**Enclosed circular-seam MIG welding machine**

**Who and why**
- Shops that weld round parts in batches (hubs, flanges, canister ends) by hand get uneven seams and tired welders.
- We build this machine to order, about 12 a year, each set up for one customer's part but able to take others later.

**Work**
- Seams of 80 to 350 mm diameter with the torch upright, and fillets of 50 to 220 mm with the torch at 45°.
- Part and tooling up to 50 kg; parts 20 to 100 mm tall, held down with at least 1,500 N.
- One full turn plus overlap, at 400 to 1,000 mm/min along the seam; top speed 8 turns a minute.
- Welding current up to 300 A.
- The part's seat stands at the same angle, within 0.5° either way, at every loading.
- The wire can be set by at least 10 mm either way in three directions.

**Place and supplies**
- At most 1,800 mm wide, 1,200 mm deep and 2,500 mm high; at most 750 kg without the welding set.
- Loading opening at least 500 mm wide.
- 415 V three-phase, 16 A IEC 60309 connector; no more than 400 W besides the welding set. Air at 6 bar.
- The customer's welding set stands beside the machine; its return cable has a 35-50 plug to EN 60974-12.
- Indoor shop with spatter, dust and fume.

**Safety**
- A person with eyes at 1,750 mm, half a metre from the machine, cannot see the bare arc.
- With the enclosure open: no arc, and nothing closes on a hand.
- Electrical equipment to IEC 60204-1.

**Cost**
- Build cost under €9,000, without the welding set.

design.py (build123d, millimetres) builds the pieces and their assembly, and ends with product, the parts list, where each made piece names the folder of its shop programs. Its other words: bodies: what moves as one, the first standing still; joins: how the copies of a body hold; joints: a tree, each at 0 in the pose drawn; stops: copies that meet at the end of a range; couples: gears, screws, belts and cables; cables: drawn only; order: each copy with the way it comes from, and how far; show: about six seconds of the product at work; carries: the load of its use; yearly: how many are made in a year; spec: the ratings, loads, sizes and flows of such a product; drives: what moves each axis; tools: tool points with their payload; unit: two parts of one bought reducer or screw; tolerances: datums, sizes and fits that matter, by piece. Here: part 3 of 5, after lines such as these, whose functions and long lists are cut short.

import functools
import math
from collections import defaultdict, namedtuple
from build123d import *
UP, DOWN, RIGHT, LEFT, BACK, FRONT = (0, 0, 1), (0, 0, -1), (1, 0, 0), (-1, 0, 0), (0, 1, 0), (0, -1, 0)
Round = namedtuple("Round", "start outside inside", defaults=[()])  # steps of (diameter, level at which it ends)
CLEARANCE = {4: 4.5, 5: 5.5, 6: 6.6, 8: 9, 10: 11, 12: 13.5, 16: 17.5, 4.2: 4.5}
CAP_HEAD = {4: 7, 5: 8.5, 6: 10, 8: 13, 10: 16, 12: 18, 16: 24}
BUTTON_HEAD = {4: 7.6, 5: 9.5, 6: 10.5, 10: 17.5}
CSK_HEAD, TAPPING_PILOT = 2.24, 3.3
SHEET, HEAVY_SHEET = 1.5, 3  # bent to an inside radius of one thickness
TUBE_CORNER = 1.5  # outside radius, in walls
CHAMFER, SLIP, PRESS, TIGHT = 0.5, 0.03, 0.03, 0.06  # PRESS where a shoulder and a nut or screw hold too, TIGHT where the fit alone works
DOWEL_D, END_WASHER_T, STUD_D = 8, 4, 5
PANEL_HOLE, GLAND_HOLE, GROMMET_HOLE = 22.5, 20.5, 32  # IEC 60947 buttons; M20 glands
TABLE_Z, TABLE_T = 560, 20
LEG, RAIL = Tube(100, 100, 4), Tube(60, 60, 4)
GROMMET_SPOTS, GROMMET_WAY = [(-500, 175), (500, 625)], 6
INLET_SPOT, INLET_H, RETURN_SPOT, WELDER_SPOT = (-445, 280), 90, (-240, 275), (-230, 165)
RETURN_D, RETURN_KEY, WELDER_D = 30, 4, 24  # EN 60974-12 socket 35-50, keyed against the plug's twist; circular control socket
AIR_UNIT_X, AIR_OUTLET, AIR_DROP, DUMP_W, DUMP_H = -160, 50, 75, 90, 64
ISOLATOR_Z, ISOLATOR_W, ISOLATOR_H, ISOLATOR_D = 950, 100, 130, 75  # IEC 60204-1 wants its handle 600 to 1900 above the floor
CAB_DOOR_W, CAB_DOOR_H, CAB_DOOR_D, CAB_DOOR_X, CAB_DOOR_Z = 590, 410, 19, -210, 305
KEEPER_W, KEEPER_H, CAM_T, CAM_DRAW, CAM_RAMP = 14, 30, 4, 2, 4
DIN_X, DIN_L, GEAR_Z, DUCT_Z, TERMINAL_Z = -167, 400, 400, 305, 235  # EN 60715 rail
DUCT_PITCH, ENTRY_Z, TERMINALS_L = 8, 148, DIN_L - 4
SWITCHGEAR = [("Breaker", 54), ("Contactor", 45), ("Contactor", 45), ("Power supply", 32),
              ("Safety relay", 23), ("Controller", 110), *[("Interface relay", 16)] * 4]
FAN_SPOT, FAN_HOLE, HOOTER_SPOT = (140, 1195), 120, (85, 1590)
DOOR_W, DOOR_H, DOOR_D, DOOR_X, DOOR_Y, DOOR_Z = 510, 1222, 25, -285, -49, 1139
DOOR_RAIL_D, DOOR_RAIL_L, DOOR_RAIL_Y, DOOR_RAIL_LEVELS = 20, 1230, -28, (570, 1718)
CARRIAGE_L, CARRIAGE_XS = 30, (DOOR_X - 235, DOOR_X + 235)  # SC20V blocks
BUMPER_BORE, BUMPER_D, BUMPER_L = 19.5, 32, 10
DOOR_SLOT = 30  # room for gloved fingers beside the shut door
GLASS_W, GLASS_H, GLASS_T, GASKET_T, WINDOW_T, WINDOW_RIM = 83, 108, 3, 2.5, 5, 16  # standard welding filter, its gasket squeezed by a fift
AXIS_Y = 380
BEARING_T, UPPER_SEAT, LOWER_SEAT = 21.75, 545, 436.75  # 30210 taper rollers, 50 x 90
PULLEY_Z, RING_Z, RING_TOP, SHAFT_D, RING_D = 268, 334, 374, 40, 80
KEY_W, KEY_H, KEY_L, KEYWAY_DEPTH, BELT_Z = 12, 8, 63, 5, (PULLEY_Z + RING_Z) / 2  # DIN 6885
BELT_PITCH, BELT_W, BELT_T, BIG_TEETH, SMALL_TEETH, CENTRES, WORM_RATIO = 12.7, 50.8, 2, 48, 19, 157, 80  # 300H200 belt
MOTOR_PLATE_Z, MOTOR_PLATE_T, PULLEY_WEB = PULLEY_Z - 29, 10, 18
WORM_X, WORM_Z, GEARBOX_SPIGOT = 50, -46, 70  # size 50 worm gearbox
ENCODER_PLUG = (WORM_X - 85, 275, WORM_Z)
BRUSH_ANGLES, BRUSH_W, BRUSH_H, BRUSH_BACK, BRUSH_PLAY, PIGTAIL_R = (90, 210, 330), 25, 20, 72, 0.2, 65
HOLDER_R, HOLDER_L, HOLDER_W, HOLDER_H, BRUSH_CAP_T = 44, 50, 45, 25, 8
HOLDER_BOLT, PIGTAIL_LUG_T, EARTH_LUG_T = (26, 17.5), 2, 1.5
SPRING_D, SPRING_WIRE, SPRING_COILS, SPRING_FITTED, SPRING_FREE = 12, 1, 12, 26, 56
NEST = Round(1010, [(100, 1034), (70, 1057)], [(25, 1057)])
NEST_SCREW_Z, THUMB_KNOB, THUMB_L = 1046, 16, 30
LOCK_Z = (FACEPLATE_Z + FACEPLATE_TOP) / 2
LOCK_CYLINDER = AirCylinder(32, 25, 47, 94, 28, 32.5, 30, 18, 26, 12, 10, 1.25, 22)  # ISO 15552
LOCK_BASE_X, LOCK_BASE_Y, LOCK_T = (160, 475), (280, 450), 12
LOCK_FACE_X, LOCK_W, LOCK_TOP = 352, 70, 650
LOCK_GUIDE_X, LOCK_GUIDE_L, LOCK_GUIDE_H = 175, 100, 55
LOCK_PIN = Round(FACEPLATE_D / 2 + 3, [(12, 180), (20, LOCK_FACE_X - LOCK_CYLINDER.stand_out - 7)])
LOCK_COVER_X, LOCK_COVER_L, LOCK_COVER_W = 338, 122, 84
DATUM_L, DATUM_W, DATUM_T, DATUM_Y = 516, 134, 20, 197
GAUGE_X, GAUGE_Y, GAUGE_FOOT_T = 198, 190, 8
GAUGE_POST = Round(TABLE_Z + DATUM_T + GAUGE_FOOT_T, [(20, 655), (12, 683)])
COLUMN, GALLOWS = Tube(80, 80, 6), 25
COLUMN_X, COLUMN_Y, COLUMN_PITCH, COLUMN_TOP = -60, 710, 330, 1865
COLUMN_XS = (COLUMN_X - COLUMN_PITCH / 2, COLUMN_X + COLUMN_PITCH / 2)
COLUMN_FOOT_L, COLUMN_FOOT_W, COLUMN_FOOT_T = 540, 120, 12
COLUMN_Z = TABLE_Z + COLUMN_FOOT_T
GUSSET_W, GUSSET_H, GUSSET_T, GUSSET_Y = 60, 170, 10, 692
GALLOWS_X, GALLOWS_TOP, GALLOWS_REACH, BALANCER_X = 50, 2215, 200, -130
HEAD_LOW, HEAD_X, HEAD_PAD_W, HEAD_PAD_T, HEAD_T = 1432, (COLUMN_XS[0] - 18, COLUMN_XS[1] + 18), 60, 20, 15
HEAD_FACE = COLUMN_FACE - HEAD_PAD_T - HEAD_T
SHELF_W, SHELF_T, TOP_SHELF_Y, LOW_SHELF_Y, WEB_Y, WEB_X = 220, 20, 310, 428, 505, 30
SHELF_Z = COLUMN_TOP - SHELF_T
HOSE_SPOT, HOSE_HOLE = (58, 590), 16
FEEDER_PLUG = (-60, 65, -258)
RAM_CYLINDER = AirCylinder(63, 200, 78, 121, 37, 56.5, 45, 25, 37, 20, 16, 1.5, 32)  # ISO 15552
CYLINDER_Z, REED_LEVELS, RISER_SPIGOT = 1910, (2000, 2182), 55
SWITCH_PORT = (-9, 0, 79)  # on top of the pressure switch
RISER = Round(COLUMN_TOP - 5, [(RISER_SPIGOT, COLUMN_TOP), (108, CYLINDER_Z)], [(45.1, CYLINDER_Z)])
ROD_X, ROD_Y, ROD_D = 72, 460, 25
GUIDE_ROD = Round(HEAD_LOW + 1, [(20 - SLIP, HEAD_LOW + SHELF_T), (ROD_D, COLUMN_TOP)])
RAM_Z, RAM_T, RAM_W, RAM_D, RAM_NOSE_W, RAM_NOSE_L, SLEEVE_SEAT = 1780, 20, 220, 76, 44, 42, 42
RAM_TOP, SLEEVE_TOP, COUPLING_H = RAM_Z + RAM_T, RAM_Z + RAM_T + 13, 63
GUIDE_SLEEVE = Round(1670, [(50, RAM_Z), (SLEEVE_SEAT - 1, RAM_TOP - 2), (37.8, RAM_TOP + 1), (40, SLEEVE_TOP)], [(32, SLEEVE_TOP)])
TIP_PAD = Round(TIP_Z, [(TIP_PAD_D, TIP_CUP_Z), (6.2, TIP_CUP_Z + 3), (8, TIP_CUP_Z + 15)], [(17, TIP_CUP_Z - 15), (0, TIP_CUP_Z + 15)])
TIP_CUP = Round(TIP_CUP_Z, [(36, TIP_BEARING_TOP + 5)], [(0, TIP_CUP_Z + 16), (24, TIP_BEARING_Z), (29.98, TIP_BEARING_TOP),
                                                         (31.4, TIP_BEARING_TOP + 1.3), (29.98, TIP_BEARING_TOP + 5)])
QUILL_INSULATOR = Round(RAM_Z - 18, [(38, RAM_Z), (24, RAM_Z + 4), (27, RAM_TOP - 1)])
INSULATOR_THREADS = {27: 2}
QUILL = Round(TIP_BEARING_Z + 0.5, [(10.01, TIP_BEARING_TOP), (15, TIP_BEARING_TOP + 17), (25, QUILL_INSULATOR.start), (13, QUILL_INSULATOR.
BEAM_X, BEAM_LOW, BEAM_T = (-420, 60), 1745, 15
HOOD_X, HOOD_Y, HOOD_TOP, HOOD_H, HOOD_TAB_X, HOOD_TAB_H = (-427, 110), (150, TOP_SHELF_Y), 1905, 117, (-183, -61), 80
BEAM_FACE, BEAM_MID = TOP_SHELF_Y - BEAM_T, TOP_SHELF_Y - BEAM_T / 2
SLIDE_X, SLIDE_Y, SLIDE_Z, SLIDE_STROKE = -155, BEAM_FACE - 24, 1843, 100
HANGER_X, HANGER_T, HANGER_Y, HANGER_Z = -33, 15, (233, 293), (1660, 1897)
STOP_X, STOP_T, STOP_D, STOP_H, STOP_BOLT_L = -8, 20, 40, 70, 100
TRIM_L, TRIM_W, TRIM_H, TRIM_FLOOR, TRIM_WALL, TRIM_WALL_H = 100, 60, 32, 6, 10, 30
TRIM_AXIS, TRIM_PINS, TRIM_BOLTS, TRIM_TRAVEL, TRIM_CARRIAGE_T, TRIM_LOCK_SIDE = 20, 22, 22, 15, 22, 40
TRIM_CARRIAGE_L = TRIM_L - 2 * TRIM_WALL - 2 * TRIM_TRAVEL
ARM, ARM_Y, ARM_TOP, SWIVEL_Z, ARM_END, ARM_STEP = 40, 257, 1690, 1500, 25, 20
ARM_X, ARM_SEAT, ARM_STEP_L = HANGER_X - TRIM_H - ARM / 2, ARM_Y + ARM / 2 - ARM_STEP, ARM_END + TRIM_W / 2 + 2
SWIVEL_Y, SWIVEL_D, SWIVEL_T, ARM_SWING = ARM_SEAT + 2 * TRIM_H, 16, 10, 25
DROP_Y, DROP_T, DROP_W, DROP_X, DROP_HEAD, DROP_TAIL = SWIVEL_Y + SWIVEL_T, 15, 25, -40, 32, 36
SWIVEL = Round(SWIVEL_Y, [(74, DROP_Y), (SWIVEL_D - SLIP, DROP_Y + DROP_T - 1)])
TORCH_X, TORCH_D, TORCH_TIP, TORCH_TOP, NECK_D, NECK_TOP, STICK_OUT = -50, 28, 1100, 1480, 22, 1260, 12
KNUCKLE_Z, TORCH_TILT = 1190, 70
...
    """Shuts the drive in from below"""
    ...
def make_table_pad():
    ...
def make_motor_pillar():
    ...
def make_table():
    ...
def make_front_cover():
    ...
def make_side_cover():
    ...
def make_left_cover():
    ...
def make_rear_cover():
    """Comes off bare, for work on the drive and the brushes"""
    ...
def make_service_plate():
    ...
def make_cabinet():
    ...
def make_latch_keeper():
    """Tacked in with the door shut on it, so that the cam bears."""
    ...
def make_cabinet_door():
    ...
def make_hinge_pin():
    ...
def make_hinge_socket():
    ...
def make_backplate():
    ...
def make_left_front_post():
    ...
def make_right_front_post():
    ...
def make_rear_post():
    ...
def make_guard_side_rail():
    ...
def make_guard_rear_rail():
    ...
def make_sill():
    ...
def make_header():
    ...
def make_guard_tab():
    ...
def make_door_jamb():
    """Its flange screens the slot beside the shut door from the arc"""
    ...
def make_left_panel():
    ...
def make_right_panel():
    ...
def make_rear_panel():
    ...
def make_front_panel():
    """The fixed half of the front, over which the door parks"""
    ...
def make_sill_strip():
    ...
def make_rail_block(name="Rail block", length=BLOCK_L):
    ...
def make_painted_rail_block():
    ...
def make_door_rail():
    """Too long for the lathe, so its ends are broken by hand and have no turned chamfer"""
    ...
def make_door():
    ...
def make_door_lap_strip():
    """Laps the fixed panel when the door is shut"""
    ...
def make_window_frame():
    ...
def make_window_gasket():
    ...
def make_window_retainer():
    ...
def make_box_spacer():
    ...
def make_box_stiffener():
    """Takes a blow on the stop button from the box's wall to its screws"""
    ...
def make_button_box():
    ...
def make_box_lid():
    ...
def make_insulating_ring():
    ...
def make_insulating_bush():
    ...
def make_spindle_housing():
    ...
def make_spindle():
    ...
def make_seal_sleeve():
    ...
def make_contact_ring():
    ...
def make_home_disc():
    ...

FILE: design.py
def make_fixture_nest():
    hub, bore = NEST.outside[1][0], NEST.inside[0][0]
    with BuildPart() as part:
        revolve(turned_section(NEST), Axis.Z)
        drill("Fixture nest", hole((hub / 2, 0, NEST_SCREW_Z - NEST.start), LEFT, 8, (hub - bore) / 2, tap=True))
    return part.part


def make_lock_base():
    return plate(*LOCK_BASE_X, LOCK_BASE_Y[0] - AXIS_Y, LOCK_BASE_Y[1] - AXIS_Y, LOCK_T, "Lock base", corner=5)


def make_lock_bracket():
    with BuildPart() as part:
        with BuildSketch():
            span(-LOCK_W / 2, LOCK_W / 2, TABLE_Z + LOCK_T - LOCK_Z, LOCK_TOP - SHEET - LOCK_Z)
            Circle(LOCK_CYLINDER.spigot / 2 + 0.5, mode=Mode.SUBTRACT)
        extrude(amount=LOCK_T)
        screw_holes(part, "Lock bracket")
    return part.part


def make_lock_guide():
    low = TABLE_Z + LOCK_T - LOCK_Z
    with BuildPart() as part:
        block(-LOCK_W / 2, LOCK_W / 2, low, low + LOCK_GUIDE_H, 0, LOCK_GUIDE_L)
        drill("Lock guide", hole((0, 0, LOCK_GUIDE_L), DOWN, LOCK_PIN.outside[1][0] + SLIP, LOCK_GUIDE_L, ream=True))
        screw_holes(part, "Lock guide")
    return part.part


def make_lock_pin():
    c, length = LOCK_CYLINDER, LOCK_PIN.outside[-1][1] - LOCK_PIN.start
    with BuildPart() as part:
        revolve(turned_section(LOCK_PIN), Axis.Z)
        drill("Lock pin", hole((0, 0, length), DOWN, c.thread, c.thread_len + 3, through=False, tap=True, pitch=c.pitch))
    return part.part


def make_lock_cover():
    y = LOCK_COVER_W / 2 - 2 * SHEET
    with BuildPart() as part:
        with BuildSketch():
            span(0, LOCK_COVER_L, -y, y)
        extrude(amount=SHEET)
        flange((0, -y), (LOCK_COVER_L, -y), 66)
        flange((LOCK_COVER_L, y), (0, y), 25)  # short, for the hoses
        block(LOCK_COVER_L - 20, LOCK_COVER_L, -LOCK_COVER_W / 2, SHEET - LOCK_COVER_W / 2, TABLE_Z + LOCK_T + SHEET - LOCK_TOP, -10)  # a foot on the base
        screw_holes(part, "Lock cover")
    return part.part


def make_datum_plate():
    return plate(-DATUM_L / 2, DATUM_L / 2, -DATUM_W / 2, DATUM_W / 2, DATUM_T, "Datum plate", corner=5)


def make_gauge_foot():
    return plate(-18, 46, -22, 22, GAUGE_FOOT_T, "Gauge foot", corner=3)


def make_gauge_post():
    return turned(GAUGE_POST)


# ======== Column and head

def make_column_foot():
    with BuildPart() as part:
        with BuildSketch():
            span(-COLUMN_FOOT_L / 2, COLUMN_FOOT_L / 2, 0, COLUMN_FOOT_W)
            cut_outs("Column foot", GROMMET_HOLE, [(x, COLUMN_Y, 0) for x in COLUMN_XS])
        extrude(amount=COLUMN_FOOT_T)
        screw_holes(part, "Column foot")
    return part.part


def make_left_column_post():
    return sawn_tube(COLUMN, COLUMN_TOP - COLUMN_Z)


def make_right_column_post():
    name = "Right column post"
    with BuildPart() as part:
        extrude(tube_section(COLUMN), amount=COLUMN_TOP - COLUMN_Z)
        screw_holes(part, name)
        drill(name, hole(local(name, AT["Distributor"][0].position), BACK, HOSE_HOLE, COLUMN.wall, countersink=HOSE_HOLE + 3))
    return part.part


def make_column_crossbar():
    return sawn_tube(COLUMN, COLUMN_PITCH - COLUMN.w)


def make_column_gusset():
    return gusset(GUSSET_W, GUSSET_H, GUSSET_T)


def make_column_cap():
    with BuildPart() as part:
        with BuildSketch():
            RectangleRounded(COLUMN.w - 4, COLUMN.h - 4, TUBE_CORNER * COLUMN.wall - 2)
        extrude(amount=HEAVY_SHEET)
    return part.part


def make_head_pad():
    return plate(-HEAD_PAD_W / 2, HEAD_PAD_W / 2, 15, SHELF_Z - HEAD_LOW, HEAD_PAD_T, "Head pad")


def make_gallows_pole():
    return plate(-GALLOWS / 2, GALLOWS / 2, -GALLOWS / 2, GALLOWS / 2, GALLOWS_TOP - COLUMN_TOP)


def make_gallows_arm():
    return plate(-GALLOWS / 2, GALLOWS / 2, -GALLOWS / 2, GALLOWS / 2, GALLOWS_REACH, "Gallows arm")


def make_head_plate():
    return plate(*HEAD_X, 0, COLUMN_TOP - HEAD_LOW, HEAD_T, "Head plate")


def make_top_shelf():
    name = "Top shelf"
    with BuildPart() as part:
        with BuildSketch():
            span(-SHELF_W / 2, SHELF_W / 2, TOP_SHELF_Y - AXIS_Y, HEAD_FACE - AXIS_Y)
            Circle(RISER_SPIGOT / 2 + 0.25, mode=Mode.SUBTRACT)
        extrude(amount=SHELF_T)
        screw_holes(part, name)
        drill(name, *[hole((s * ROD_X, ROD_Y - AXIS_Y, SHELF_T), DOWN, ROD_D + SLIP, SHELF_T, ream=True) for s in (-1, 1)])
        drill(name, *[hole((s * HOSE_SPOT[0], HOSE_SPOT[1] - AXIS_Y, SHELF_T), DOWN, HOSE_HOLE, SHELF_T) for s in (-1, 1)])
    return part.part


def make_low_shelf():
    name = "Low shelf"
    with BuildPart() as part:
        block(-SHELF_W / 2, SHELF_W / 2, LOW_SHELF_Y - AXIS_Y, HEAD_FACE - AXIS_Y, 0, SHELF_T)
        screw_holes(part, name)
        drill(name, *[hole((s * ROD_X, ROD_Y - AXIS_Y, SHELF_T), DOWN, 20, SHELF_T, ream=True) for s in (-1, 1)])
        drill(name, *[hole((s * HOSE_SPOT[0], HOSE_SPOT[1] - AXIS_Y, 0), UP, HOSE_HOLE, SHELF_T) for s in (-1, 1)])
    return part.part


def make_head_web():
    return plate(0, HEAD_FACE - WEB_Y, 0, SHELF_Z - HEAD_LOW - SHELF_T, HEAD_T)


# ======== Hold-down

def make_cylinder_riser():
    return turned(RISER, "Cylinder riser")


def make_guide_rod():
    return turned(GUIDE_ROD, "Guide rod")


def make_ram_plate():
    rods = ROD_Y - AXIS_Y
    with BuildPart() as part:
        with BuildSketch() as outline:
            span(-RAM_W / 2, RAM_W / 2, rods - RAM_D / 2, rods + RAM_D / 2)
            span(-RAM_NOSE_W / 2, RAM_NOSE_W / 2, -RAM_NOSE_L, rods)
            fillet(outline.vertices(), 12)
            cut_outs("Ram plate", SLEEVE_SEAT, [at.position for at in AT["Guide sleeve"]])
        extrude(amount=RAM_T)
        screw_holes(part, "Ram plate")
        drill("Ram plate", *[hole((0, 0, 0), UP, d, RAM_T, tap=True, pitch=pitch) for d, pitch in INSULATOR_THREADS.items()])
    return part.part


def make_guide_sleeve():
    return turned(GUIDE_SLEEVE)


def make_quill_insulator():
    with BuildPart() as part:
        revolve(turned_section(QUILL_INSULATOR), Axis.Z)
        drill("Quill insulator", hole((0, 0, 0), UP, QUILL.outside[-1][0], QUILL_INSULATOR.outside[-1][1] - QUILL_INSULATOR.start, tap=True))
    return part.part


def make_quill():
    d = QUILL.outside[2][0]
    with BuildPart() as part:
        revolve(turned_section(QUILL), Axis.Z)
        drill("Quill", hole((d / 2, 0, RAM_Z - 40 - QUILL.start), LEFT, 6, d))  # for a tommy bar
        screw_holes(part, "Quill")
    return part.part


def make_tip_cup():
    with BuildPart() as part:
        revolve(turned_section(TIP_CUP), Axis.Z)
        drill("Tip cup", hole((0, 0, 0), UP, 8, TIP_CUP.inside[0][1] - TIP_CUP.start, tap=True))
    return part.part


def make_tip_pad():
    return turned(TIP_PAD)


# ======== Torch slide

def make_slide_beam():
    return plate(*BEAM_X, 0, HOOD_TOP - SHEET - BEAM_LOW, BEAM_T, "Slide beam")


def make_hanger():
    return plate(0, HANGER_Y[1] - HANGER_Y[0], 0, HANGER_Z[1] - HANGER_Z[0], HANGER_T, "Hanger")


def make_stop_block():
    with BuildPart() as part:
        block(BEAM_FACE - SLIDE_Y - STOP_D, BEAM_FACE - SLIDE_Y, -STOP_H / 2, STOP_H / 2, 0, STOP_T)
        screw_holes(part, "Stop block")
        drill("Stop block", hole((0, 0, STOP_T), DOWN, 10, STOP_T, tap=True))
    return part.part

def make_trim_frame():
    with BuildPart() as part:
        Box(TRIM_L, TRIM_W, TRIM_WALL_H, align=MIN_Z)
        with Locations((0, 0, TRIM_FLOOR)):
            Box(TRIM_L - 2 * TRIM_WALL, TRIM_W, TRIM_WALL_H, align=MIN_Z, mode=Mode.SUBTRACT)
        screw_holes(part, "Trim frame")
        for s, way in SIDES:
            drill("Trim frame", hole((-s * TRIM_L / 2, 0, TRIM_AXIS), way, 8.2, TRIM_WALL),
                  *[hole((-s * TRIM_L / 2, k * TRIM_PINS, TRIM_AXIS), way, DOWEL_D, TRIM_WALL, ream=True) for k in (-1, 1)])
    return part.part


def make_trim_carriage():
    """A screw in its wide side locks it to a guide pin."""
    end = TRIM_CARRIAGE_L / 2
    with BuildPart() as part:
        block(-end, end, -TRIM_W / 2, TRIM_LOCK_SIDE, TRIM_H - TRIM_CARRIAGE_T, TRIM_H)
        screw_holes(part, "Trim carriage")
        drill("Trim carriage", hole((end, 0, TRIM_AXIS), LEFT, 8, TRIM_CARRIAGE_L, tap=True),
              hole((0, TRIM_LOCK_SIDE, TRIM_AXIS), FRONT, 6, TRIM_LOCK_SIDE - TRIM_PINS - 3, tap=True),
              *[hole((end, k * TRIM_PINS, TRIM_AXIS), LEFT, DOWEL_D + SLIP, TRIM_CARRIAGE_L, ream=True) for k in (-1, 1)])
    return part.part


def make_trim_arm():
    with BuildPart() as part:
        Box(ARM, ARM, ARM_TOP - SWIVEL_Z + 2 * ARM_END, align=MIN_Z)
        block(-ARM / 2, ARM / 2, ARM / 2 - ARM_STEP, ARM / 2, 0, ARM_STEP_L, Mode.SUBTRACT)
        screw_holes(part, "Trim arm")
    return part.part


def make_swivel():
    with BuildPart() as part:
        revolve(turned_section(SWIVEL), Axis.Z)
        screw_holes(part, "Swivel")
        drill("Swivel", hole((0, 0, 0), UP, 10, SWIVEL.outside[-1][1] - SWIVEL.start, tap=True))
        drill("Swivel", *[hole(local("Swivel", at.position), UP, STOP_PIN_D, SWIVEL_T, ream=True) for at in AT["Swivel stop pin"]])
    return part.part


def make_drop_arm():
    shank, x, y = DROP_X - ARM_X, TORCH_X - ARM_X, KNUCKLE_Z - SWIVEL_Z
    with BuildPart() as part:
        with BuildSketch() as outline:
            span(-DROP_TAIL, shank, -DROP_HEAD / 2, DROP_HEAD / 2)
            span(shank - DROP_W / 2, shank + DROP_W / 2, y - DROP_W / 2, DROP_HEAD / 2)
            span(x - CLAMP_W / 2, shank, y - DROP_W / 2, y + CLAMP_H / 2)
            fillet(outline.vertices(), 4)
        extrude(amount=DROP_T)
        drill("Drop arm", hole((0, 0, DROP_T), DOWN, SWIVEL_D, DROP_T, ream=True), hole((x, y, DROP_T), DOWN, 10.1, DROP_T, ream=True))
    return part.part


def make_torch_clamp():
    """Its slit closes the insulating sleeve on the torch's neck."""
    name, top, ear = "Torch clamp", CLAMP_H / 2, (CLAMP_W - SLIT) / 2
    with BuildPart() as part:
        block(-CLAMP_W / 2, CLAMP_W / 2, *CLAMP_Y, -top, top)
        screw_holes(part, name)
        drill(name, hole((0, 0, top), DOWN, TORCH_SLEEVE.outside[0][0] + SLIP, CLAMP_H, ream=True),
              hole(local(name, (AT["Tilt stop pin"][0] * Pos(0, 0, STOP_PIN_L / 2)).position), BACK, STOP_PIN_D, STOP_PIN_L / 2 + 2, through=False, ream=True))
        block(-SLIT / 2, SLIT / 2, 0, CLAMP_Y[1], -top, top, Mode.SUBTRACT)
        drill(name, hole((-CLAMP_W / 2, PINCH_Y, 0), RIGHT, CLEARANCE[6], ear), hole((CLAMP_W / 2, PINCH_Y, 0), LEFT, 6, ear, tap=True))
    return part.part


def make_torch_sleeve():
    with BuildPart() as part:
        revolve(turned_section(TORCH_SLEEVE), Axis.Z)
        block(-SLIT / 2, SLIT / 2, 0, NECK_D, 0, TORCH_SLEEVE.outside[0][1] - TORCH_SLEEVE.start, Mode.SUBTRACT)
    return part.part


def make_hood():
    left, right, front, back = HOOD_X[0] + 2 * SHEET, HOOD_X[1] - 2 * SHEET, 2 * SHEET, HOOD_Y[1] - HOOD_Y[0]
    with BuildPart() as part:
        with BuildSketch():
            span(left, right, front, back)
        extrude(amount=SHEET)
        for start, end in (((left, back), (left, front)), ((left, front), (right, front)), ((right, front), (right, back))):
            flange(start, end, HOOD_H)
        block(*HOOD_TAB_X, 0, SHEET, SHEET - HOOD_H - HOOD_TAB_H, SHEET - HOOD_H)  # the tab guards the hanger's path
        screw_holes(part, "Hood")
    return part.part


def make_apron():
    t, height, back, beam = HEAVY_SHEET, APRON_Z[1] - APRON_Z[0], TOP_SHELF_Y + 3 - APRON_Y, BEAM_LOW - APRON_Z[0]
    with BuildPart() as part:
        with BuildSketch():
            Polygon((2 * t, 0), (35, 0), (35, beam - 45), (back, beam - 20), (back, beam + 64), (back - 24, beam + 64), (back - 24, height), (2 * t, height), align=None)
        extrude(amount=t)
        flange((2 * t, height), (2 * t, 0), BEAM_X[1] + t - APRON_X, t)
        screw_holes(part, "Apron")
    return part.part


def make_torch_shroud():
    right, low, high = SHROUD_X[1] - 2 * SHEET, 2 * SHEET, SHROUD_Z[1] - SHROUD_Z[0]
    with BuildPart() as part:
        with BuildSketch():
            span(SHROUD_X[0], right, low, high)
        extrude(amount=SHEET)
        flange((SHROUD_X[0], low), (right, low), 20)
        flange((right, low), (right, high), SHROUD_D)
    return part.part


def make_shroud_stay():
    """Braces the shroud's free corner to the low shelf"""
    t, (left, right) = HEAVY_SHEET, STAY_FRONT_X
    with BuildPart() as part:
        with BuildSketch():
            Polygon((left, 2 * t), (right, 2 * t), (STAY_REAR_X[1], STAY_L), (STAY_REAR_X[0], STAY_L), (STAY_REAR_X[0], STAY_L / 2), align=None)
        extrude(amount=t)
        flange((left, 2 * t), (right, 2 * t), 30, t, up=True)
        screw_holes(part, "Shroud stay")
    return part.part


# ======== Standard parts: outer sizes and mountings of their kind, without their insides

def ring(bore, outside, length):
    with BuildPart() as part:
        Cylinder(outside / 2, length, align=MIN_Z)
        Cylinder(bore / 2, length, align=MIN_Z, mode=Mode.SUBTRACT)
    return part.part


def hexagon(flats, z0, z1, mode=Mode.ADD):
    with BuildSketch(Plane.XY.offset(z0)) as sketch:
        RegularPolygon(flats / 2, 6, major_radius=False)
    extrude(sketch.sketch, amount=z1 - z0, mode=mode)


@functools.cache
def screw(standard, d, length):
    r = d / 2
    if standard == CAP:
        head = [(r, 0), (CAP_HEAD[d] / 2, 0), (CAP_HEAD[d] / 2, 0.9 * d), (0.45 * CAP_HEAD[d], d)]
    elif standard == BUTTON:
        head = [(r, 0), (BUTTON_HEAD[d] / 2, 0), (BUTTON_HEAD[d] / 2, 0.1 * d), (0.4 * BUTTON_HEAD[d], 0.35 * d), (0.42 * d, 0.55 * d)]
    elif standard == SUNK:
        head = [(r, r - CSK_HEAD * r), (CSK_HEAD * r, 0)]
    elif standard == TAPPING:
        head = [(r, 0), (4, 0), (4, 2), (2.6, 3.4)]
    else:
        head = [(r, 0)]
    top = head[-1][1]
    with BuildPart() as part:
        revolve(half_section((0, -length), (r - 0.5, -length), (r, 0.5 - length), *head, (0, top)), Axis.Z)
        hexagon({CAP: 0.8, GRUB: 0.5}.get(standard, 0.62) * d, top - 0.45 * d, top, Mode.SUBTRACT)
    return part.part


def make_nut(d, flats, height):
    with BuildPart() as part:
        hexagon(flats, 0, height)
        Hole(d / 2)
    return part.part


def make_insert_nut(d, flats, height, overall):
    with BuildPart() as part:
        hexagon(flats, 0, height)
        boss(0.88 * flats, overall)
        Hole(d / 2)
    return part.part


def make_stop_bolt():
    with BuildPart() as part:
        hexagon(16, 0, 6.4)
        boss(10, STOP_BOLT_L, way=DOWN)
    return part.part


def make_tip_circlip():
    with BuildPart() as part:
        with BuildSketch():
            Circle(TIP_CUP.inside[3][0] / 2)
            Circle(13, mode=Mode.SUBTRACT)
            span(0, 20, -4, 4, Mode.SUBTRACT)
        extrude(amount=1.2)
    return part.part


def make_lock_nut(d, outside, height):
    with BuildPart() as part:
        Cylinder(outside / 2, height, align=MIN_Z)
        Hole(d / 2)
        with PolarLocations(outside / 2, 4):
            Box(5, 6, height, align=MIN_Z, mode=Mode.SUBTRACT)
    return part.part


def make_pin(d, length):
    return turned(Round(0, [(d, length)]))


def make_key(width, height):
    with BuildPart() as part:
        with BuildSketch():
            SlotOverall(KEY_L, width)
        extrude(amount=height)
    return part.part


def revolved(*points):
    with BuildPart() as part:
        revolve(half_section(*points), Axis.Z)
    return part.part


def make_levelling_foot():
    with BuildPart() as part:
        with BuildSketch():
            RectangleRounded(LEG.w, LEG.h, 6)
        extrude(amount=18)
        chamfer(part.edges().group_by(Axis.Z)[-1], 2)
        boss(16, 80)
    return part.part


def make_eye_bolt():
    """For the table plate alone, not for the machine."""
    with BuildPart() as part:
        revolve(half_section((0, -19), (6, -19), (6, 0), (15, 0), (15, 4), (9, 10), (0, 10)), Axis.Z)
        with Locations(place((0, 0, 28), FRONT)):
            Torus(21, 6)
    return part.part


def make_grommet():
    """Its membrane keeps spatter out of the base."""
    with BuildPart() as part:
        revolve(half_section((0, 0), (13, 0), (13, -TABLE_T), (GROMMET_HOLE / 2, -TABLE_T), (GROMMET_HOLE / 2, 0), (20, 0), (19, 3), (0, 3)), Axis.Z)
        with GridLocations(1, 2 * GROMMET_WAY, 1, 2):
            Hole(4.25)
    return part.part


def make_hose_grommet():
    return revolved((5, -SHELF_T), (HOSE_HOLE / 2, -SHELF_T), (HOSE_HOLE / 2, 0), (10, 0), (10, 2), (5, 2))


def make_cable_clip():
    with BuildPart() as part:
        block(-16, 16, -10, 10, 0, 2)
        block(-10, 10, -5, 5, 0, 12)
        block(-8.2, 8.2, -5, 5, 5.9, 10.1, Mode.SUBTRACT)
    return part.part


def make_gland():
    with BuildPart() as part:
        revolve(half_section((0, -9), (10, -9), (10, 8), (12, 8), (12, 21), (9, 25), (0, 25)), Axis.Z)
        hexagon(24, 0, 5)
        Hole(4.75)  # its seal closes on 6 to 12; one bore for all
    return part.part


def make_bearing_cup():
    return revolved((37.5, 0), (44.5, 0), (45, 0.5), (45, 17), (42.3, 17))


def make_bearing_cone():
    """The inner ring with its cage of rollers."""
    return revolved((25, 1.75), (37.95, 1.75), (42.25, 17), (35, 19.5), (35, BEARING_T), (25.8, BEARING_T), (25, BEARING_T - 0.8))


def make_lip_seal():
    return revolved((33, 0), (45, 0), (45, 10), (42.5, 10), (42.5, 2.5), (35, 2.5), (34, 8), (31, 8), (31, 6))


def pulley_radius(teeth):
    return teeth * BELT_PITCH / math.pi / 2 - 0.686  # ISO 5294, H section


def make_pulley(teeth, bore, hub, key_w, key_top, flanged):
    r, length = pulley_radius(teeth), RING_Z - PULLEY_Z
    with BuildPart() as part:
        with BuildSketch(Plane.XY.offset(5)):
            Circle(r)
            with PolarLocations(r, teeth):
                Polygon((-2.6, -2.1), (1, -3.4), (1, 3.4), (-2.6, 2.1), align=None, mode=Mode.SUBTRACT)
        extrude(amount=length - 10)
        for z, way in ((5, DOWN), (length - 5, UP)):
            if flanged:
                boss(2 * r + 8, 1.5, (0, 0, z), way)
            else:
                boss(2 * r - 26, length / 2, (0, 0, length / 2 + PULLEY_WEB / 2 * way[2]), way, Mode.SUBTRACT)
        boss(hub, length)
        Hole(bore / 2)
        block(0, key_top + 0.3, -key_w / 2, key_w / 2, 0, length, Mode.SUBTRACT)
    return part.part


def make_belt():
    """The belt's back."""
    big, small = pulley_radius(BIG_TEETH), pulley_radius(SMALL_TEETH)
    cos = (big - small) / CENTRES
    sin = math.sqrt(1 - cos * cos)
    with BuildPart() as part:
        for grow, mode in ((BELT_T, Mode.ADD), (0.02, Mode.SUBTRACT)):
            a, b = big + grow, small + grow
            with BuildSketch():
                with BuildLine():
                    first = ThreePointArc((a * cos, a * sin), (-a, 0), (a * cos, -a * sin))
                    second = ThreePointArc((CENTRES + b * cos, -b * sin), (CENTRES + b, 0), (CENTRES + b * cos, b * sin))
                    Line(first @ 1, second @ 0)
                    Line(second @ 1, first @ 0)
                make_face()
            extrude(amount=BELT_W, mode=mode)
    return part.part


def make_gearmotor():
    """Gearbox case, stator frame, terminal box, and the cowl over encoder and fan, with their keyed socket."""
    with BuildPart() as part:
        block(-60, 84, -60, 60, 2 * WORM_Z, 0)
        fillet(part.edges().filter_by(Axis.Z), 12)
        boss(GEARBOX_SPIGOT, 3)
        for d, y, length in ((88, 60, 36), (120, 96, 150), (126, 246, 90)):
            boss(d, length, (WORM_X, y, WORM_Z), BACK)
        block(WORM_X - 100, WORM_X, 115, 190, WORM_Z - 36, WORM_Z + 36)
        boss(22, WORM_X - ENCODER_PLUG[0], ENCODER_PLUG, RIGHT)
        boss(86, 32, (0, 0, WORM_Z - 16), mode=Mode.SUBTRACT)
        boss(35.1, 88, (0, 0, -85), mode=Mode.SUBTRACT)
        for d, y, length in ((15.1, -52, 290), (24, -25, 50), (59, 125, 90)):
            boss(d, length, (WORM_X, y, WORM_Z), BACK, Mode.SUBTRACT)
        screw_holes(part, "Gearmotor")
    return part.part


def make_motor_rotor():
    """Rotor, shaft and worm."""
    with BuildPart() as part:
        for d, y, length in ((15, -51.9, 289.8), (20, -22, 44), (58, 130, 80)):
            boss(d, length, (WORM_X, y, WORM_Z), BACK)
    return part.part


def make_gearbox_output():
    """Worm wheel and keyed shaft."""
    with BuildPart() as part:
        boss(35, 84.9 + PULLEY_Z - MOTOR_PLATE_Z, (0, 0, -84.9))
        boss(79, 31.8, (0, 0, WORM_Z - 15.9))
        boss(25, RING_Z - 1 - MOTOR_PLATE_Z)
        with BuildSketch(Plane((8.5, 0, BELT_Z - MOTOR_PLATE_Z), x_dir=UP, z_dir=RIGHT)):
            SlotOverall(KEY_L, 8)
        extrude(amount=7, mode=Mode.SUBTRACT)
        screw_holes(part, "Gearbox output")
    return part.part


def make_home_sensor():
    return revolved((0, 0), (6, 0), (6, -50), (5, -50), (5, -62), (0, -62))


def make_stand_off_insulator():
    return revolved((0, 9), (3, 9), (3, 0), (9, 0), (9, -25), (3, -25), (3, -15), (0, -15))


def make_brush():
    with BuildPart() as part:
        block(30, BRUSH_BACK, -BRUSH_W / 2, BRUSH_W / 2, -BRUSH_H / 2, BRUSH_H / 2)
        Hole(RING_D / 2 + 0.01)
        boss(SPRING_D + 0.6, 10, (HOLDER_R + HOLDER_L - SPRING_FITTED, 0, 0), RIGHT, Mode.SUBTRACT)
    return part.part


def make_cable_lug():
    with BuildPart() as part:
        block(-10, 10, -10, 22, -4, 0)
        boss(16, 26, (0, 18, -9), BACK)
        screw_holes(part, "Cable lug")
    return part.part


def make_pigtail_lug():
    with BuildPart() as part:
        block(-6, 12, -6, 6, 0, PIGTAIL_LUG_T)
        boss(8, 12, (9, 0, 4.5), RIGHT)
        screw_holes(part, "Pigtail lug")
    return part.part


def make_earth_lug():
    with BuildPart() as part:
        boss(11, EARTH_LUG_T)
        block(0, 12, -2, 2, 0, EARTH_LUG_T)
        boss(5, 8, (8, 0, 3), RIGHT)
        screw_holes(part, "Earth lug")
    return part.part


def make_knob_screw(knob, length, z=0):
    """A fluted knob on an M8 stud, its underside at z."""
    with BuildPart() as part:
        boss(knob, 18, (0, 0, z))
        with Locations((0, 0, z + 5)), PolarLocations(knob / 2 + 0.8, 10):
            Cylinder(2, 13, align=MIN_Z, mode=Mode.SUBTRACT)
        boss(8, length, (0, 0, z), DOWN)
    return part.part


def make_air_cylinder(c, name):
    """Caps, barrel, tie rods and two port fittings; the origin is on the mounting face, the rod points to -z."""
    length = c.length + c.stroke
    with BuildPart() as part:
        with BuildSketch(Plane.XY, Plane.XY.offset(length - c.cap)):
            RectangleRounded(c.square, c.square, c.square / 10)
        extrude(amount=c.cap)
        boss(c.bore + 6, length)
        with GridLocations(c.bolts, c.bolts, 2, 2):
            Cylinder(c.thread / 4, length, align=MIN_Z)
        boss(c.spigot, c.spigot_len, way=DOWN)
        for z in (c.cap / 2, length - c.cap / 2):
            boss(c.cap / 2, 18, (0, c.square / 2, z), BACK)
        boss(c.bore, length - 2 * c.cap, (0, 0, c.cap), mode=Mode.SUBTRACT)
        boss(c.rod + 0.1, c.cap + c.spigot_len, (0, 0, c.cap), DOWN, Mode.SUBTRACT)
        screw_holes(part, name)
    return part.part


def make_piston(c):
    rod, thread, piston, end = c.rod / 2, c.thread / 2, c.bore / 2 - 0.05, -c.stand_out - c.thread_len
    low, high = c.cap + c.stroke, c.length + c.stroke - c.cap
    return revolved((0, end), (thread, end), (thread, -c.stand_out), (rod, -c.stand_out), (rod, low), (piston, low), (piston, high), (0, high))


def make_reed_switch():
    """The switch in its clip, which spans the two front tie rods."""
    c = RAM_CYLINDER
    with BuildPart() as part:
        block(-c.bolts / 2 - 6, c.bolts / 2 + 6, -42, 2 - c.bolts / 2, -8, 8)
        block(-16, 16, -48, -42, -8, 8)
        Hole(c.bore / 2 + 3.1)
        with GridLocations(c.bolts, c.bolts, 2, 2):
            Hole(c.thread / 4)
    return part.part


def make_rod_coupling():
    c = RAM_CYLINDER
    height = COUPLING_H
    with BuildPart() as part:
        with BuildSketch():
            RectangleRounded(40, 76, 8)
        extrude(amount=12)
        boss(38, height - 30)
        hexagon(27, height - 30, height)
        screw_holes(part, "Rod coupling")
        drill("Rod coupling", hole((0, 0, height), DOWN, c.thread, c.thread_len + 3, through=False, tap=True, pitch=c.pitch))
    return part.part


def make_tip_inner_ring():
    return revolved((5, 0), (8, 0), (8, 2), (12.5, 2), (12.5, 12), (8, 12), (8, 14), (5.6, 14), (5, 13.4))


def make_tip_outer_ring():
    return revolved((11, 0), (14.4, 0), (15, 0.6), (15, 14), (11, 14), (11, 12.05), (12.55, 12.05), (12.55, 1.95), (11, 1.95))


def make_slide_cylinder():
    """Body of the guided cylinder; z runs along the stroke."""
    with BuildPart() as part:
        block(-24, 24, -56, 56, -138, 0)
        for z in (-125, -13):
            boss(12, 12, (-24, 0, z), LEFT)
        boss(32, SLIDE_STROKE + 20, (0, 0, -9), DOWN, Mode.SUBTRACT)
        boss(16.1, 9, way=DOWN, mode=Mode.SUBTRACT)
        with Locations((0, -39), (0, 39)):
            Hole(10.04)
        screw_holes(part, "Slide cylinder")
    return part.part


def make_slide_piston():
    """Tool plate, piston and two guide rods."""
    face = HANGER_X - SLIDE_X
    with BuildPart() as part:
        block(-22, 22, -55, 55, face - 12, face)
        boss(16, face, (0, 0, -9))
        boss(31.9, 20, (0, 0, -9), DOWN)
        for s in (-1, 1):
            boss(20, 190, (0, s * 39, face - 12), DOWN)
        screw_holes(part, "Slide piston")
    return part.part


def make_torch():
    r, neck, handle, top = TORCH_D / 2, NECK_D / 2, NECK_TOP - TORCH_TIP, TORCH_TOP - TORCH_TIP
    return revolved((0, -STICK_OUT), (0.6, -STICK_OUT), (0.6, 2), (3, 2), (3, 14), (5.5, 14), (5.5, 0), (7, 0), (neck, 40), (neck, handle),
                    (r, handle), (r, top - 20), (neck, top), (0, top))


def make_wire_feeder():
    with BuildPart() as part:
        block(-90, 90, 0, 200, -240, -20)
        fillet(part.edges().filter_by(Axis.Y), 10)
        block(-80, 80, 0, 4, -20, 18)
        boss(42, 55, (0, 130, -20))  # Euro connector
        boss(14, 20, (0, 130, -240), DOWN)  # wire inlet
        boss(8, 22, (55, 130, -240), DOWN)  # gas nipple
        boss(30, 25, (55, 60, -240), DOWN)  # welding plug 35-50
        boss(22, 18, FEEDER_PLUG)  # keyed control plug
        screw_holes(part, "Wire feeder")
    return part.part


def make_spring_balancer():
    with BuildPart() as part:
        boss(116, 44)
        fillet(part.edges().filter_by(GeomType.CIRCLE), 12)
        boss(40, 50)
        boss(12, 50, (40, 0, 22), FRONT)
        screw_holes(part, "Spring balancer")
    return part.part


VALVE_PORTS = {"A": (-30, 0, 34), "P": (-8, 0, 34), "B": (14, 0, 34), "coil A": (48, 0, 8), "coil B": (48, 0, 22)}


def make_valve():
    """Both pilot coils sit at one end. With neither fed, springs centre the spool and shut all ports."""
    with BuildPart() as part:
        block(-40, 24, -11, 11, 0, 26)
        for x, _, z in (VALVE_PORTS["coil A"], VALVE_PORTS["coil B"]):
            block(24, x, -10, 10, z - 6, z + 6)
        for port in "APB":
            boss(11, 8, VALVE_PORTS[port], DOWN)
        screw_holes(part, "Valve")
    return part.part


def make_regulator():
    """On its angle bracket."""
    with BuildPart() as part:
        block(0, 2, -15, 31, -22, 22)
        block(0, 64, -15, -12, -15, 15)
        block(34, 64, -15, 15, -15, 15)
        boss(14, 28, (49, 0, 0), DOWN)
        boss(14, 24, (49, 0, 0), BACK)
        boss(10, 30, (49, 0, 0), FRONT)
        screw_holes(part, "Regulator")
    return part.part


def make_regulator_knob():
    with BuildPart() as part:
        boss(38, 26, (49, -16, 0), FRONT)
        fillet(part.edges().filter_by(GeomType.CIRCLE), 4)
        boss(10, 14, (49, -16, 0), FRONT, Mode.SUBTRACT)
    return part.part


def make_air_unit():
    """Inlet nipple, shut-off valve, filter-regulator and lubricator on their bracket; y is up."""
    with BuildPart() as part:
        block(-40, 40, -70, 12, 0, 3)
        block(-AIR_OUTLET, 88, -AIR_DROP - 20, 20 - AIR_DROP, 0, 50)
        boss(12, 24, (88, -AIR_DROP, 27), RIGHT)
        boss(28, 20, (70, -55, 27), BACK)
        for x in (-26, 26):
            boss(40, 85, (x, -95, 27), FRONT)
        boss(34, 38, (26, -55, 29), BACK)
        boss(38, 20, (26, -75, 50))
        screw_holes(part, "Air unit")
    return part.part


DUMP_PORTS = {"ram": (-20, DUMP_H / 2 + 10, 38), "slide": (15, DUMP_H / 2 + 10, 20), "lock": (-22, -DUMP_H / 2 - 10, 38), "coils": (15, -DUMP_H / 2 - 36, 30)}


def make_dump_valve():
    """Coupled to the air unit's outlet: two valves in series, their coils, a silencer and three outlets; y is up."""
    with BuildPart() as part:
        block(-DUMP_W / 2, DUMP_W / 2, -DUMP_H / 2 - 13, DUMP_H / 2 + 13, 0, 3)
        block(-DUMP_W / 2, DUMP_W / 2, -DUMP_H / 2, DUMP_H / 2, 0, 50)
        x, y, z = DUMP_PORTS["coils"]
        block(x - 17, x + 17, y, 0, z - 15, z + 15)
        for name, way in (("ram", FRONT), ("slide", FRONT), ("lock", BACK)):
            boss(13, 10, DUMP_PORTS[name], way)
        boss(22, 40, (0, 0, 50))
        screw_holes(part, "Dump valve")
    return part.part


def make_pressure_switch():
    with BuildPart() as part:
        block(-26, 26, -20, 18, 0, SWITCH_PORT[2])
        fillet(part.edges().filter_by(Axis.Z), 4)
        block(-69, 69, -7, 7, 0, 3)
        boss(12, 12, (26, 0, 27), RIGHT)
        boss(10, 9, SWITCH_PORT, DOWN, Mode.SUBTRACT)
        screw_holes(part, "Pressure switch")
    return part.part

def make_switch_plug():
    with BuildPart() as part:
        block(26, 88, -15, 15, 11, 43)
        fillet(part.edges().filter_by(Axis.X), 5)
        boss(12, 12, (26, 0, 27), RIGHT, Mode.SUBTRACT)
    return part.part


def make_switch_fitting():
    with BuildPart() as part:
        boss(10, 7, way=DOWN)
        hexagon(14, 0, 20)
        boss(11, 32)
    return part.part


def make_distributor():
    with BuildPart() as part:
        block(-12, 44, -25, 25, 0, 28)
        fillet(part.edges().filter_by(Axis.Z), 4)
        screw_holes(part, "Distributor")
    return part.part


def make_door_carriage():
    with BuildPart() as part:
        block(-CARRIAGE_L / 2, CARRIAGE_L / 2, DOOR_Y - DOOR_RAIL_Y, 0, -27, 27)
        block(-CARRIAGE_L / 2, CARRIAGE_L / 2, 0, 19, -16, 16)
        boss(DOOR_RAIL_D + 0.06, CARRIAGE_L, (-CARRIAGE_L / 2, 0, 0), RIGHT, Mode.SUBTRACT)
        screw_holes(part, "Door carriage")
    return part.part


def make_window_glass():
    return plate(-GLASS_W / 2, GLASS_W / 2, -GLASS_H / 2, GLASS_H / 2, GLASS_T)


def make_jamb_fitting(name, height):
    with BuildPart() as part:
        block(-13, 13, -21, 21, 0, height)
        for s in (-1, 1):
            boss(7.5, height, (0, s * 15, 6), mode=Mode.SUBTRACT)
        screw_holes(part, name)
    return part.part


def make_fume_fan():
    with BuildPart() as part:
        revolve(half_section((0, -34), (FAN_HOLE / 2 - 0.5, -34), (FAN_HOLE / 2 - 0.5, 0), (88, 0), (88, 3), (74, 3), (60, 16), (36, 24), (0, 26)), Axis.Z)
        with PolarLocations(41, 12):
            Box(26, 8, 80, mode=Mode.SUBTRACT)
        screw_holes(part, "Fume fan")
    return part.part


def make_hooter():
    return revolved((0, -20), (10, -20), (10, 0), (38, 0), (36, 6), (22, 12), (0, 14))


def make_mains_inlet():
    """Its terminals lie in a closed housing, with a gland on top; y is up."""
    with BuildPart() as part:
        with BuildSketch():
            RectangleRounded(75, INLET_H + 28, 6)
        extrude(amount=3)
        with BuildSketch():
            RectangleRounded(75, INLET_H, 6)
        extrude(amount=50)
        boss(64, 50, (0, 0, 50))
        boss(57, 38, (0, 0, 62), mode=Mode.SUBTRACT)
        with PolarLocations(13, 5):
            Cylinder(2.5, 94, align=MIN_Z)
        boss(24, 22, (0, INLET_H / 2, 30), BACK)
        screw_holes(part, "Mains inlet")
    return part.part


ISOLATOR_GLANDS = [(x, -ISOLATOR_H / 2 - 22, 32) for x in (-25, -62)]


def make_isolator():
    """In its own enclosure, with a handle that takes a padlock; the origin lies between its two fixing lugs, y is up."""
    left, middle = 15 - ISOLATOR_W, 15 - ISOLATOR_W / 2
    with BuildPart() as part:
        block(left, 15, -ISOLATOR_H / 2, ISOLATOR_H / 2, 0, ISOLATOR_D)
        fillet(part.edges().filter_by(Axis.Z), 6)
        block(-9, 9, -ISOLATOR_H / 2 - 16, ISOLATOR_H / 2 + 16, 0, 4)
        boss(64, 10, (middle, 0, ISOLATOR_D))
        block(middle - 7, middle + 7, -30, 30, ISOLATOR_D, ISOLATOR_D + 32)
        boss(8, 14, (middle - 7, 18, ISOLATOR_D + 20), RIGHT, Mode.SUBTRACT)
        for spot in ISOLATOR_GLANDS:
            boss(24, 22, spot, BACK)
        screw_holes(part, "Isolator")
    return part.part


def make_return_socket():
    r = RETURN_D / 2
    with BuildPart() as part:
        revolve(half_section((0, -48), (9, -48), (9, -32), (r, -32), (r, 0), (21, 0), (19, 14), (6.5, 14), (6.5, -14), (0, -14)), Axis.Z)
        block(-RETURN_KEY / 2, RETURN_KEY / 2, r - 1, r + RETURN_KEY / 2, 0.3 - HEAVY_SHEET, 0)
    return part.part


def make_welder_socket():
    r = WELDER_D / 2
    return revolved((0, -25), (r, -25), (r, 0), (r + 4, 0), (r + 4, 3), (r, 3), (r, 16), (r - 2, 16), (r - 2, 6), (0, 6))


def make_operator(kind):
    """A 22 mm one-piece operator; the origin is under its bezel."""
    heads = {"push": [(11.5, 10), (11.5, 13), (0, 14)], "lamp": [(13, 10), (12, 17), (7, 21), (0, 22)], "selector": [(0, 10)],
             "mushroom": [(10, 10), (10, 18), (20, 18), (20, 26), (13, 32), (0, 34)]}
    with BuildPart() as part:
        revolve(half_section((0, -42), (10, -42), (10, -16), (11, -16), (11, 0), (15, 0), (14.5, 10), *heads[kind]), Axis.Z)
        if kind == "selector":
            block(-3.5, 3.5, -13, 13, 10, 25)
    return part.part


def make_legend_plate():
    with BuildPart() as part:
        with BuildSketch():
            with Locations((0, 11)):
                RectangleRounded(42, 54, 2)
            Circle(11.1, mode=Mode.SUBTRACT)
        extrude(amount=1)
    return part.part


def make_potentiometer():
    return revolved((0, -24), (4.5, -24), (4.5, -10), (5, -10), (5, 0), (13, 0), (13, 3), (10, 4), (9, 20), (0, 20))


def make_latch_housing():
    return revolved((6.05, -18), (11, -18), (11, 0), (14, 0), (13, 5), (8.05, 5), (8.05, -3), (6.05, -3))


def make_latch_insert():
    shoulder = -CAB_DOOR_D - HEAVY_SHEET
    with BuildPart() as part:
        revolve(half_section((0, shoulder), (8, shoulder), (8, -18.05), (6, -18.05), (6, -2.95), (8, -2.95), (8, 1), (0, 1)), Axis.Z)
        block(-6, 6, -1.5, 1.5, 1, 5)
        block(-4, 4, -4, 4, shoulder - 3.8, shoulder)
        screw_holes(part, "Latch insert")
    return part.part


def make_latch_cam():
    """Its ramped edge rides onto the keeper and draws the door in."""
    with BuildPart() as part:
        with BuildSketch():
            with Locations((8.5, 0)):
                SlotOverall(36, 18)
        extrude(amount=CAM_T)
        face = part.faces().sort_by(Axis.Z)[0]
        chamfer(face.edges(), CAM_RAMP, CAM_DRAW, reference=face)
        Box(8.05, 8.05, CAM_T, align=MIN_Z, mode=Mode.SUBTRACT)
    return part.part


def make_din_rail():
    with BuildPart() as part:
        block(-DIN_L / 2, DIN_L / 2, -13.5, 13.5, 0, 7.5)
        block(-DIN_L / 2, DIN_L / 2, -17.5, 17.5, 6.5, 7.5)
        block(-DIN_L / 2, DIN_L / 2, -12.5, 12.5, 1, 7.5, Mode.SUBTRACT)
        screw_holes(part, "DIN rail")
    return part.part


def make_rail_device(width, height, depth):
    """Switchgear with stepped terminal shoulders and a clip for the top-hat rail."""
    with BuildPart() as part:
        block(-width / 2, width / 2, -height / 2, height / 2, 3, 0.7 * depth)
        block(-width / 2, width / 2, -height / 4, height / 4, 3, depth)
        block(-width / 2, width / 2, -17.55, 17.55, 6.45, 7.5, Mode.SUBTRACT)
        block(-width / 2, width / 2, -17, 17, 3, 6.45, Mode.SUBTRACT)
    return part.part


def make_switchgear(name, depth):
    return make_rail_device(dict(SWITCHGEAR)[name], 90, depth)


def make_wiring_duct():
    with BuildPart() as part:
        block(-DIN_L / 2, DIN_L / 2, -15, 15, 0, 50)
        block(-DIN_L / 2, DIN_L / 2, -13, 13, 2, 50, Mode.SUBTRACT)
        with Locations((0, 0, 20)), GridLocations(DUCT_PITCH, 1, DIN_L // DUCT_PITCH - 1, 1):
            Box(4, 30, 30, align=MIN_Z, mode=Mode.SUBTRACT)
        screw_holes(part, "Wiring duct")
    return part.part


def make_inverter():
    with BuildPart() as part:
        block(-33, 33, -62, 62, 0, 3)
        block(-33, 33, -49, 49, 3, 118)
        block(-24, 24, 0, 40, 118, 122)
        screw_holes(part, "Inverter")
    return part.part


def placed(name, piece):
    return [at * piece for at in AT[name]]


def fasteners(name):
    standard, d, length = FASTENINGS[name][:3]
    return placed(name, Rot(180, 0, 0) * make_pin(d, length) if standard == DOWEL else screw(standard, d, length))


if __name__ == "__main__":
    assembly = Compound(children=[
        AT["Front leg"][0] * make_front_leg(),  # Front leg-1
        AT["Hinge leg"][0] * make_hinge_leg(),  # Hinge leg-1
        *placed("Leg", make_leg()),  # Leg
        *placed("Foot plate", make_foot_plate()),  # Foot plate
        *placed("Levelling foot", make_levelling_foot()),  # Levelling foot
        *placed("Foot nut", make_nut(16, 24, 8)),  # Foot nut
        *placed("Front rail", make_front_rail()),  # Front rail
        *placed("Rear rail", make_rear_rail()),  # Rear rail
        *placed("Side rail", make_side_rail()),  # Side rail
        *placed("Cross rail", make_cross_rail()),  # Cross rail
        AT["Upright"][0] * make_upright(),  # Upright-1
        *placed("Table pad", make_table_pad()),  # Table pad
        AT["Floor pan"][0] * make_floor_pan(),  # Floor pan-1
        *placed("Motor pillar", make_motor_pillar()),  # Motor pillar
        AT["Table"][0] * make_table(),  # Table-1
        *placed("Eye bolt", make_eye_bolt()),  # Eye bolt
        *placed("Grommet", make_grommet()),  # Grommet
        AT["Front cover"][0] * make_front_cover(),  # Front cover-1
        AT["Side cover"][0] * make_side_cover(),  # Side cover-1
        AT["Left cover"][0] * make_left_cover(),  # Left cover-1
        AT["Rear cover"][0] * make_rear_cover(),  # Rear cover-1
        AT["Service plate"][0] * make_service_plate(),  # Service plate-1
        AT["Mains inlet"][0] * make_mains_inlet(),  # Mains inlet-1
        AT["Return socket"][0] * make_return_socket(),  # Return socket-1
        AT["Return socket nut"][0] * make_nut(RETURN_D, 41, 10),  # Return socket nut-1
        AT["Welder socket"][0] * make_welder_socket(),  # Welder socket-1
        AT["Welder socket nut"][0] * make_nut(WELDER_D, 30, 5),  # Welder socket nut-1
        AT["Air unit"][0] * make_air_unit(),  # Air unit-1
        AT["Dump valve"][0] * make_dump_valve(),  # Dump valve-1
        AT["Isolator"][0] * make_isolator(),  # Isolator-1
        AT["Cabinet"][0] * make_cabinet(),  # Cabinet-1
        *placed("Latch keeper", make_latch_keeper()),  # Latch keeper
        AT["Cabinet door"][0] * make_cabinet_door(),  # Cabinet door-1
        *placed("Hinge pin", make_hinge_pin()),  # Hinge pin
        *placed("Hinge socket", make_hinge_socket()),  # Hinge socket
        *placed("Latch housing", make_latch_housing()),  # Latch housing
        *placed("Latch cam", make_latch_cam()),  # Latch cam
        *placed("Standoff", ring(5, 7.1, 12)),  # Standoff
        AT["Backplate"][0] * make_backplate(),  # Backplate-1
        *placed("DIN rail", make_din_rail()),  # DIN rail
        AT["Wiring duct"][0] * make_wiring_duct(),  # Wiring duct-1
        AT["Inverter"][0] * make_inverter(),  # Inverter-1
        AT["Terminal strip"][0] * make_rail_device(TERMINALS_L, 46, 48),  # Terminal strip-1
        *placed("Earth lug", make_earth_lug()),  # Earth lug
        *placed("Earth stud", make_pin(STUD_D, 12)),  # Earth stud
        AT["Left front post"][0] * make_left_front_post(),  # Left front post-1
        AT["Right front post"][0] * make_right_front_post(),  # Right front post-1
        *placed("Rear post", make_rear_post()),  # Rear post
        *placed("Guard side rail", make_guard_side_rail()),  # Guard side rail
        AT["Guard rear rail"][0] * make_guard_rear_rail(),  # Guard rear rail-1
        AT["Sill"][0] * make_sill(),  # Sill-1
        AT["Header"][0] * make_header(),  # Header-1
        *placed("Guard tab", make_guard_tab()),  # Guard tab
        AT["Left panel"][0] * make_left_panel(),  # Left panel-1
        AT["Right panel"][0] * make_right_panel(),  # Right panel-1
        AT["Rear panel"][0] * make_rear_panel(),  # Rear panel-1
        AT["Front panel"][0] * make_front_panel(),  # Front panel-1
        AT["Sill strip"][0] * make_sill_strip(),  # Sill strip-1
        AT["Fume fan"][0] * make_fume_fan(),  # Fume fan-1
        AT["Hooter"][0] * make_hooter(),  # Hooter-1
        AT["Wire feeder"][0] * make_wire_feeder(),  # Wire feeder-1
        AT["Door jamb"][0] * make_door_jamb(),  # Door jamb-1
        AT["Door switch"][0] * make_jamb_fitting("Door switch", DOOR_SLOT - 4),  # Door switch-1
        AT["Door magnet"][0] * make_jamb_fitting("Door magnet", DOOR_SLOT),  # Door magnet-1
        *placed("Cable clip", make_cable_clip()),  # Cable clip
        *placed("Rail block", make_rail_block()),  # Rail block
        *placed("Painted rail block", make_painted_rail_block()),  # Painted rail block
        *placed("Door bumper", ring(BUMPER_BORE, BUMPER_D, BUMPER_L)),  # Door bumper
        *placed("Door rail", make_door_rail()),  # Door rail
        AT["Door"][0] * make_door(),  # Door-1
        AT["Door lap strip"][0] * make_door_lap_strip(),  # Door lap strip-1
        *placed("Door carriage", make_door_carriage()),  # Door carriage
        AT["Window frame"][0] * make_window_frame(),  # Window frame-1
        AT["Window gasket"][0] * make_window_gasket(),  # Window gasket-1
        AT["Window retainer"][0] * make_window_retainer(),  # Window retainer-1
        AT["Box spacer"][0] * make_box_spacer(),  # Box spacer-1
        AT["Button box"][0] * make_button_box(),  # Button box-1
        AT["Box stiffener"][0] * make_box_stiffener(),  # Box stiffener-1
        AT["Box lid"][0] * make_box_lid(),  # Box lid-1
        *placed("Red legend plate", make_legend_plate()),  # Red legend plate
        *placed("Blue legend plate", make_legend_plate()),  # Blue legend plate
        *placed("Button nut", make_nut(22, 27, 6)),  # Button nut
        *placed("Potentiometer", make_potentiometer()),  # Potentiometer
        *placed("Potentiometer nut", make_nut(10, 14, 3)),  # Potentiometer nut
        *placed("Gland", make_gland()),  # Gland
        AT["Insulating ring"][0] * make_insulating_ring(),  # Insulating ring-1
        *placed("Insulating bush", make_insulating_bush()),  # Insulating bush
        *placed("Housing washer", ring(10.5, 25, END_WASHER_T)),  # Housing washer
        AT["Spindle housing"][0] * make_spindle_housing(),  # Spindle housing-1
        *placed("Bearing cup", make_bearing_cup()),  # Bearing cup
        *placed("Lip seal", make_lip_seal()),  # Lip seal
        AT["Spindle"][0] * make_spindle(),  # Spindle-1
        AT["Seal sleeve"][0] * make_seal_sleeve(),  # Seal sleeve-1
        *placed("Preload nut", make_lock_nut(45, 65, 10)),  # Preload nut
        AT["Contact ring"][0] * make_contact_ring(),  # Contact ring-1
        AT["Spindle key"][0] * make_key(KEY_W, KEY_H),  # Spindle key-1
        AT["Spindle pulley"][0] * make_pulley(BIG_TEETH, SHAFT_D, 70, KEY_W, 23, flanged=False),  # Spindle pulley-1
        AT["Home disc"][0] * make_home_disc(),  # Home disc-1
        AT["Pulley nut"][0] * make_lock_nut(35, 52, 9),  # Pulley nut-1
        AT["Belt"][0] * make_belt(),  # Belt-1
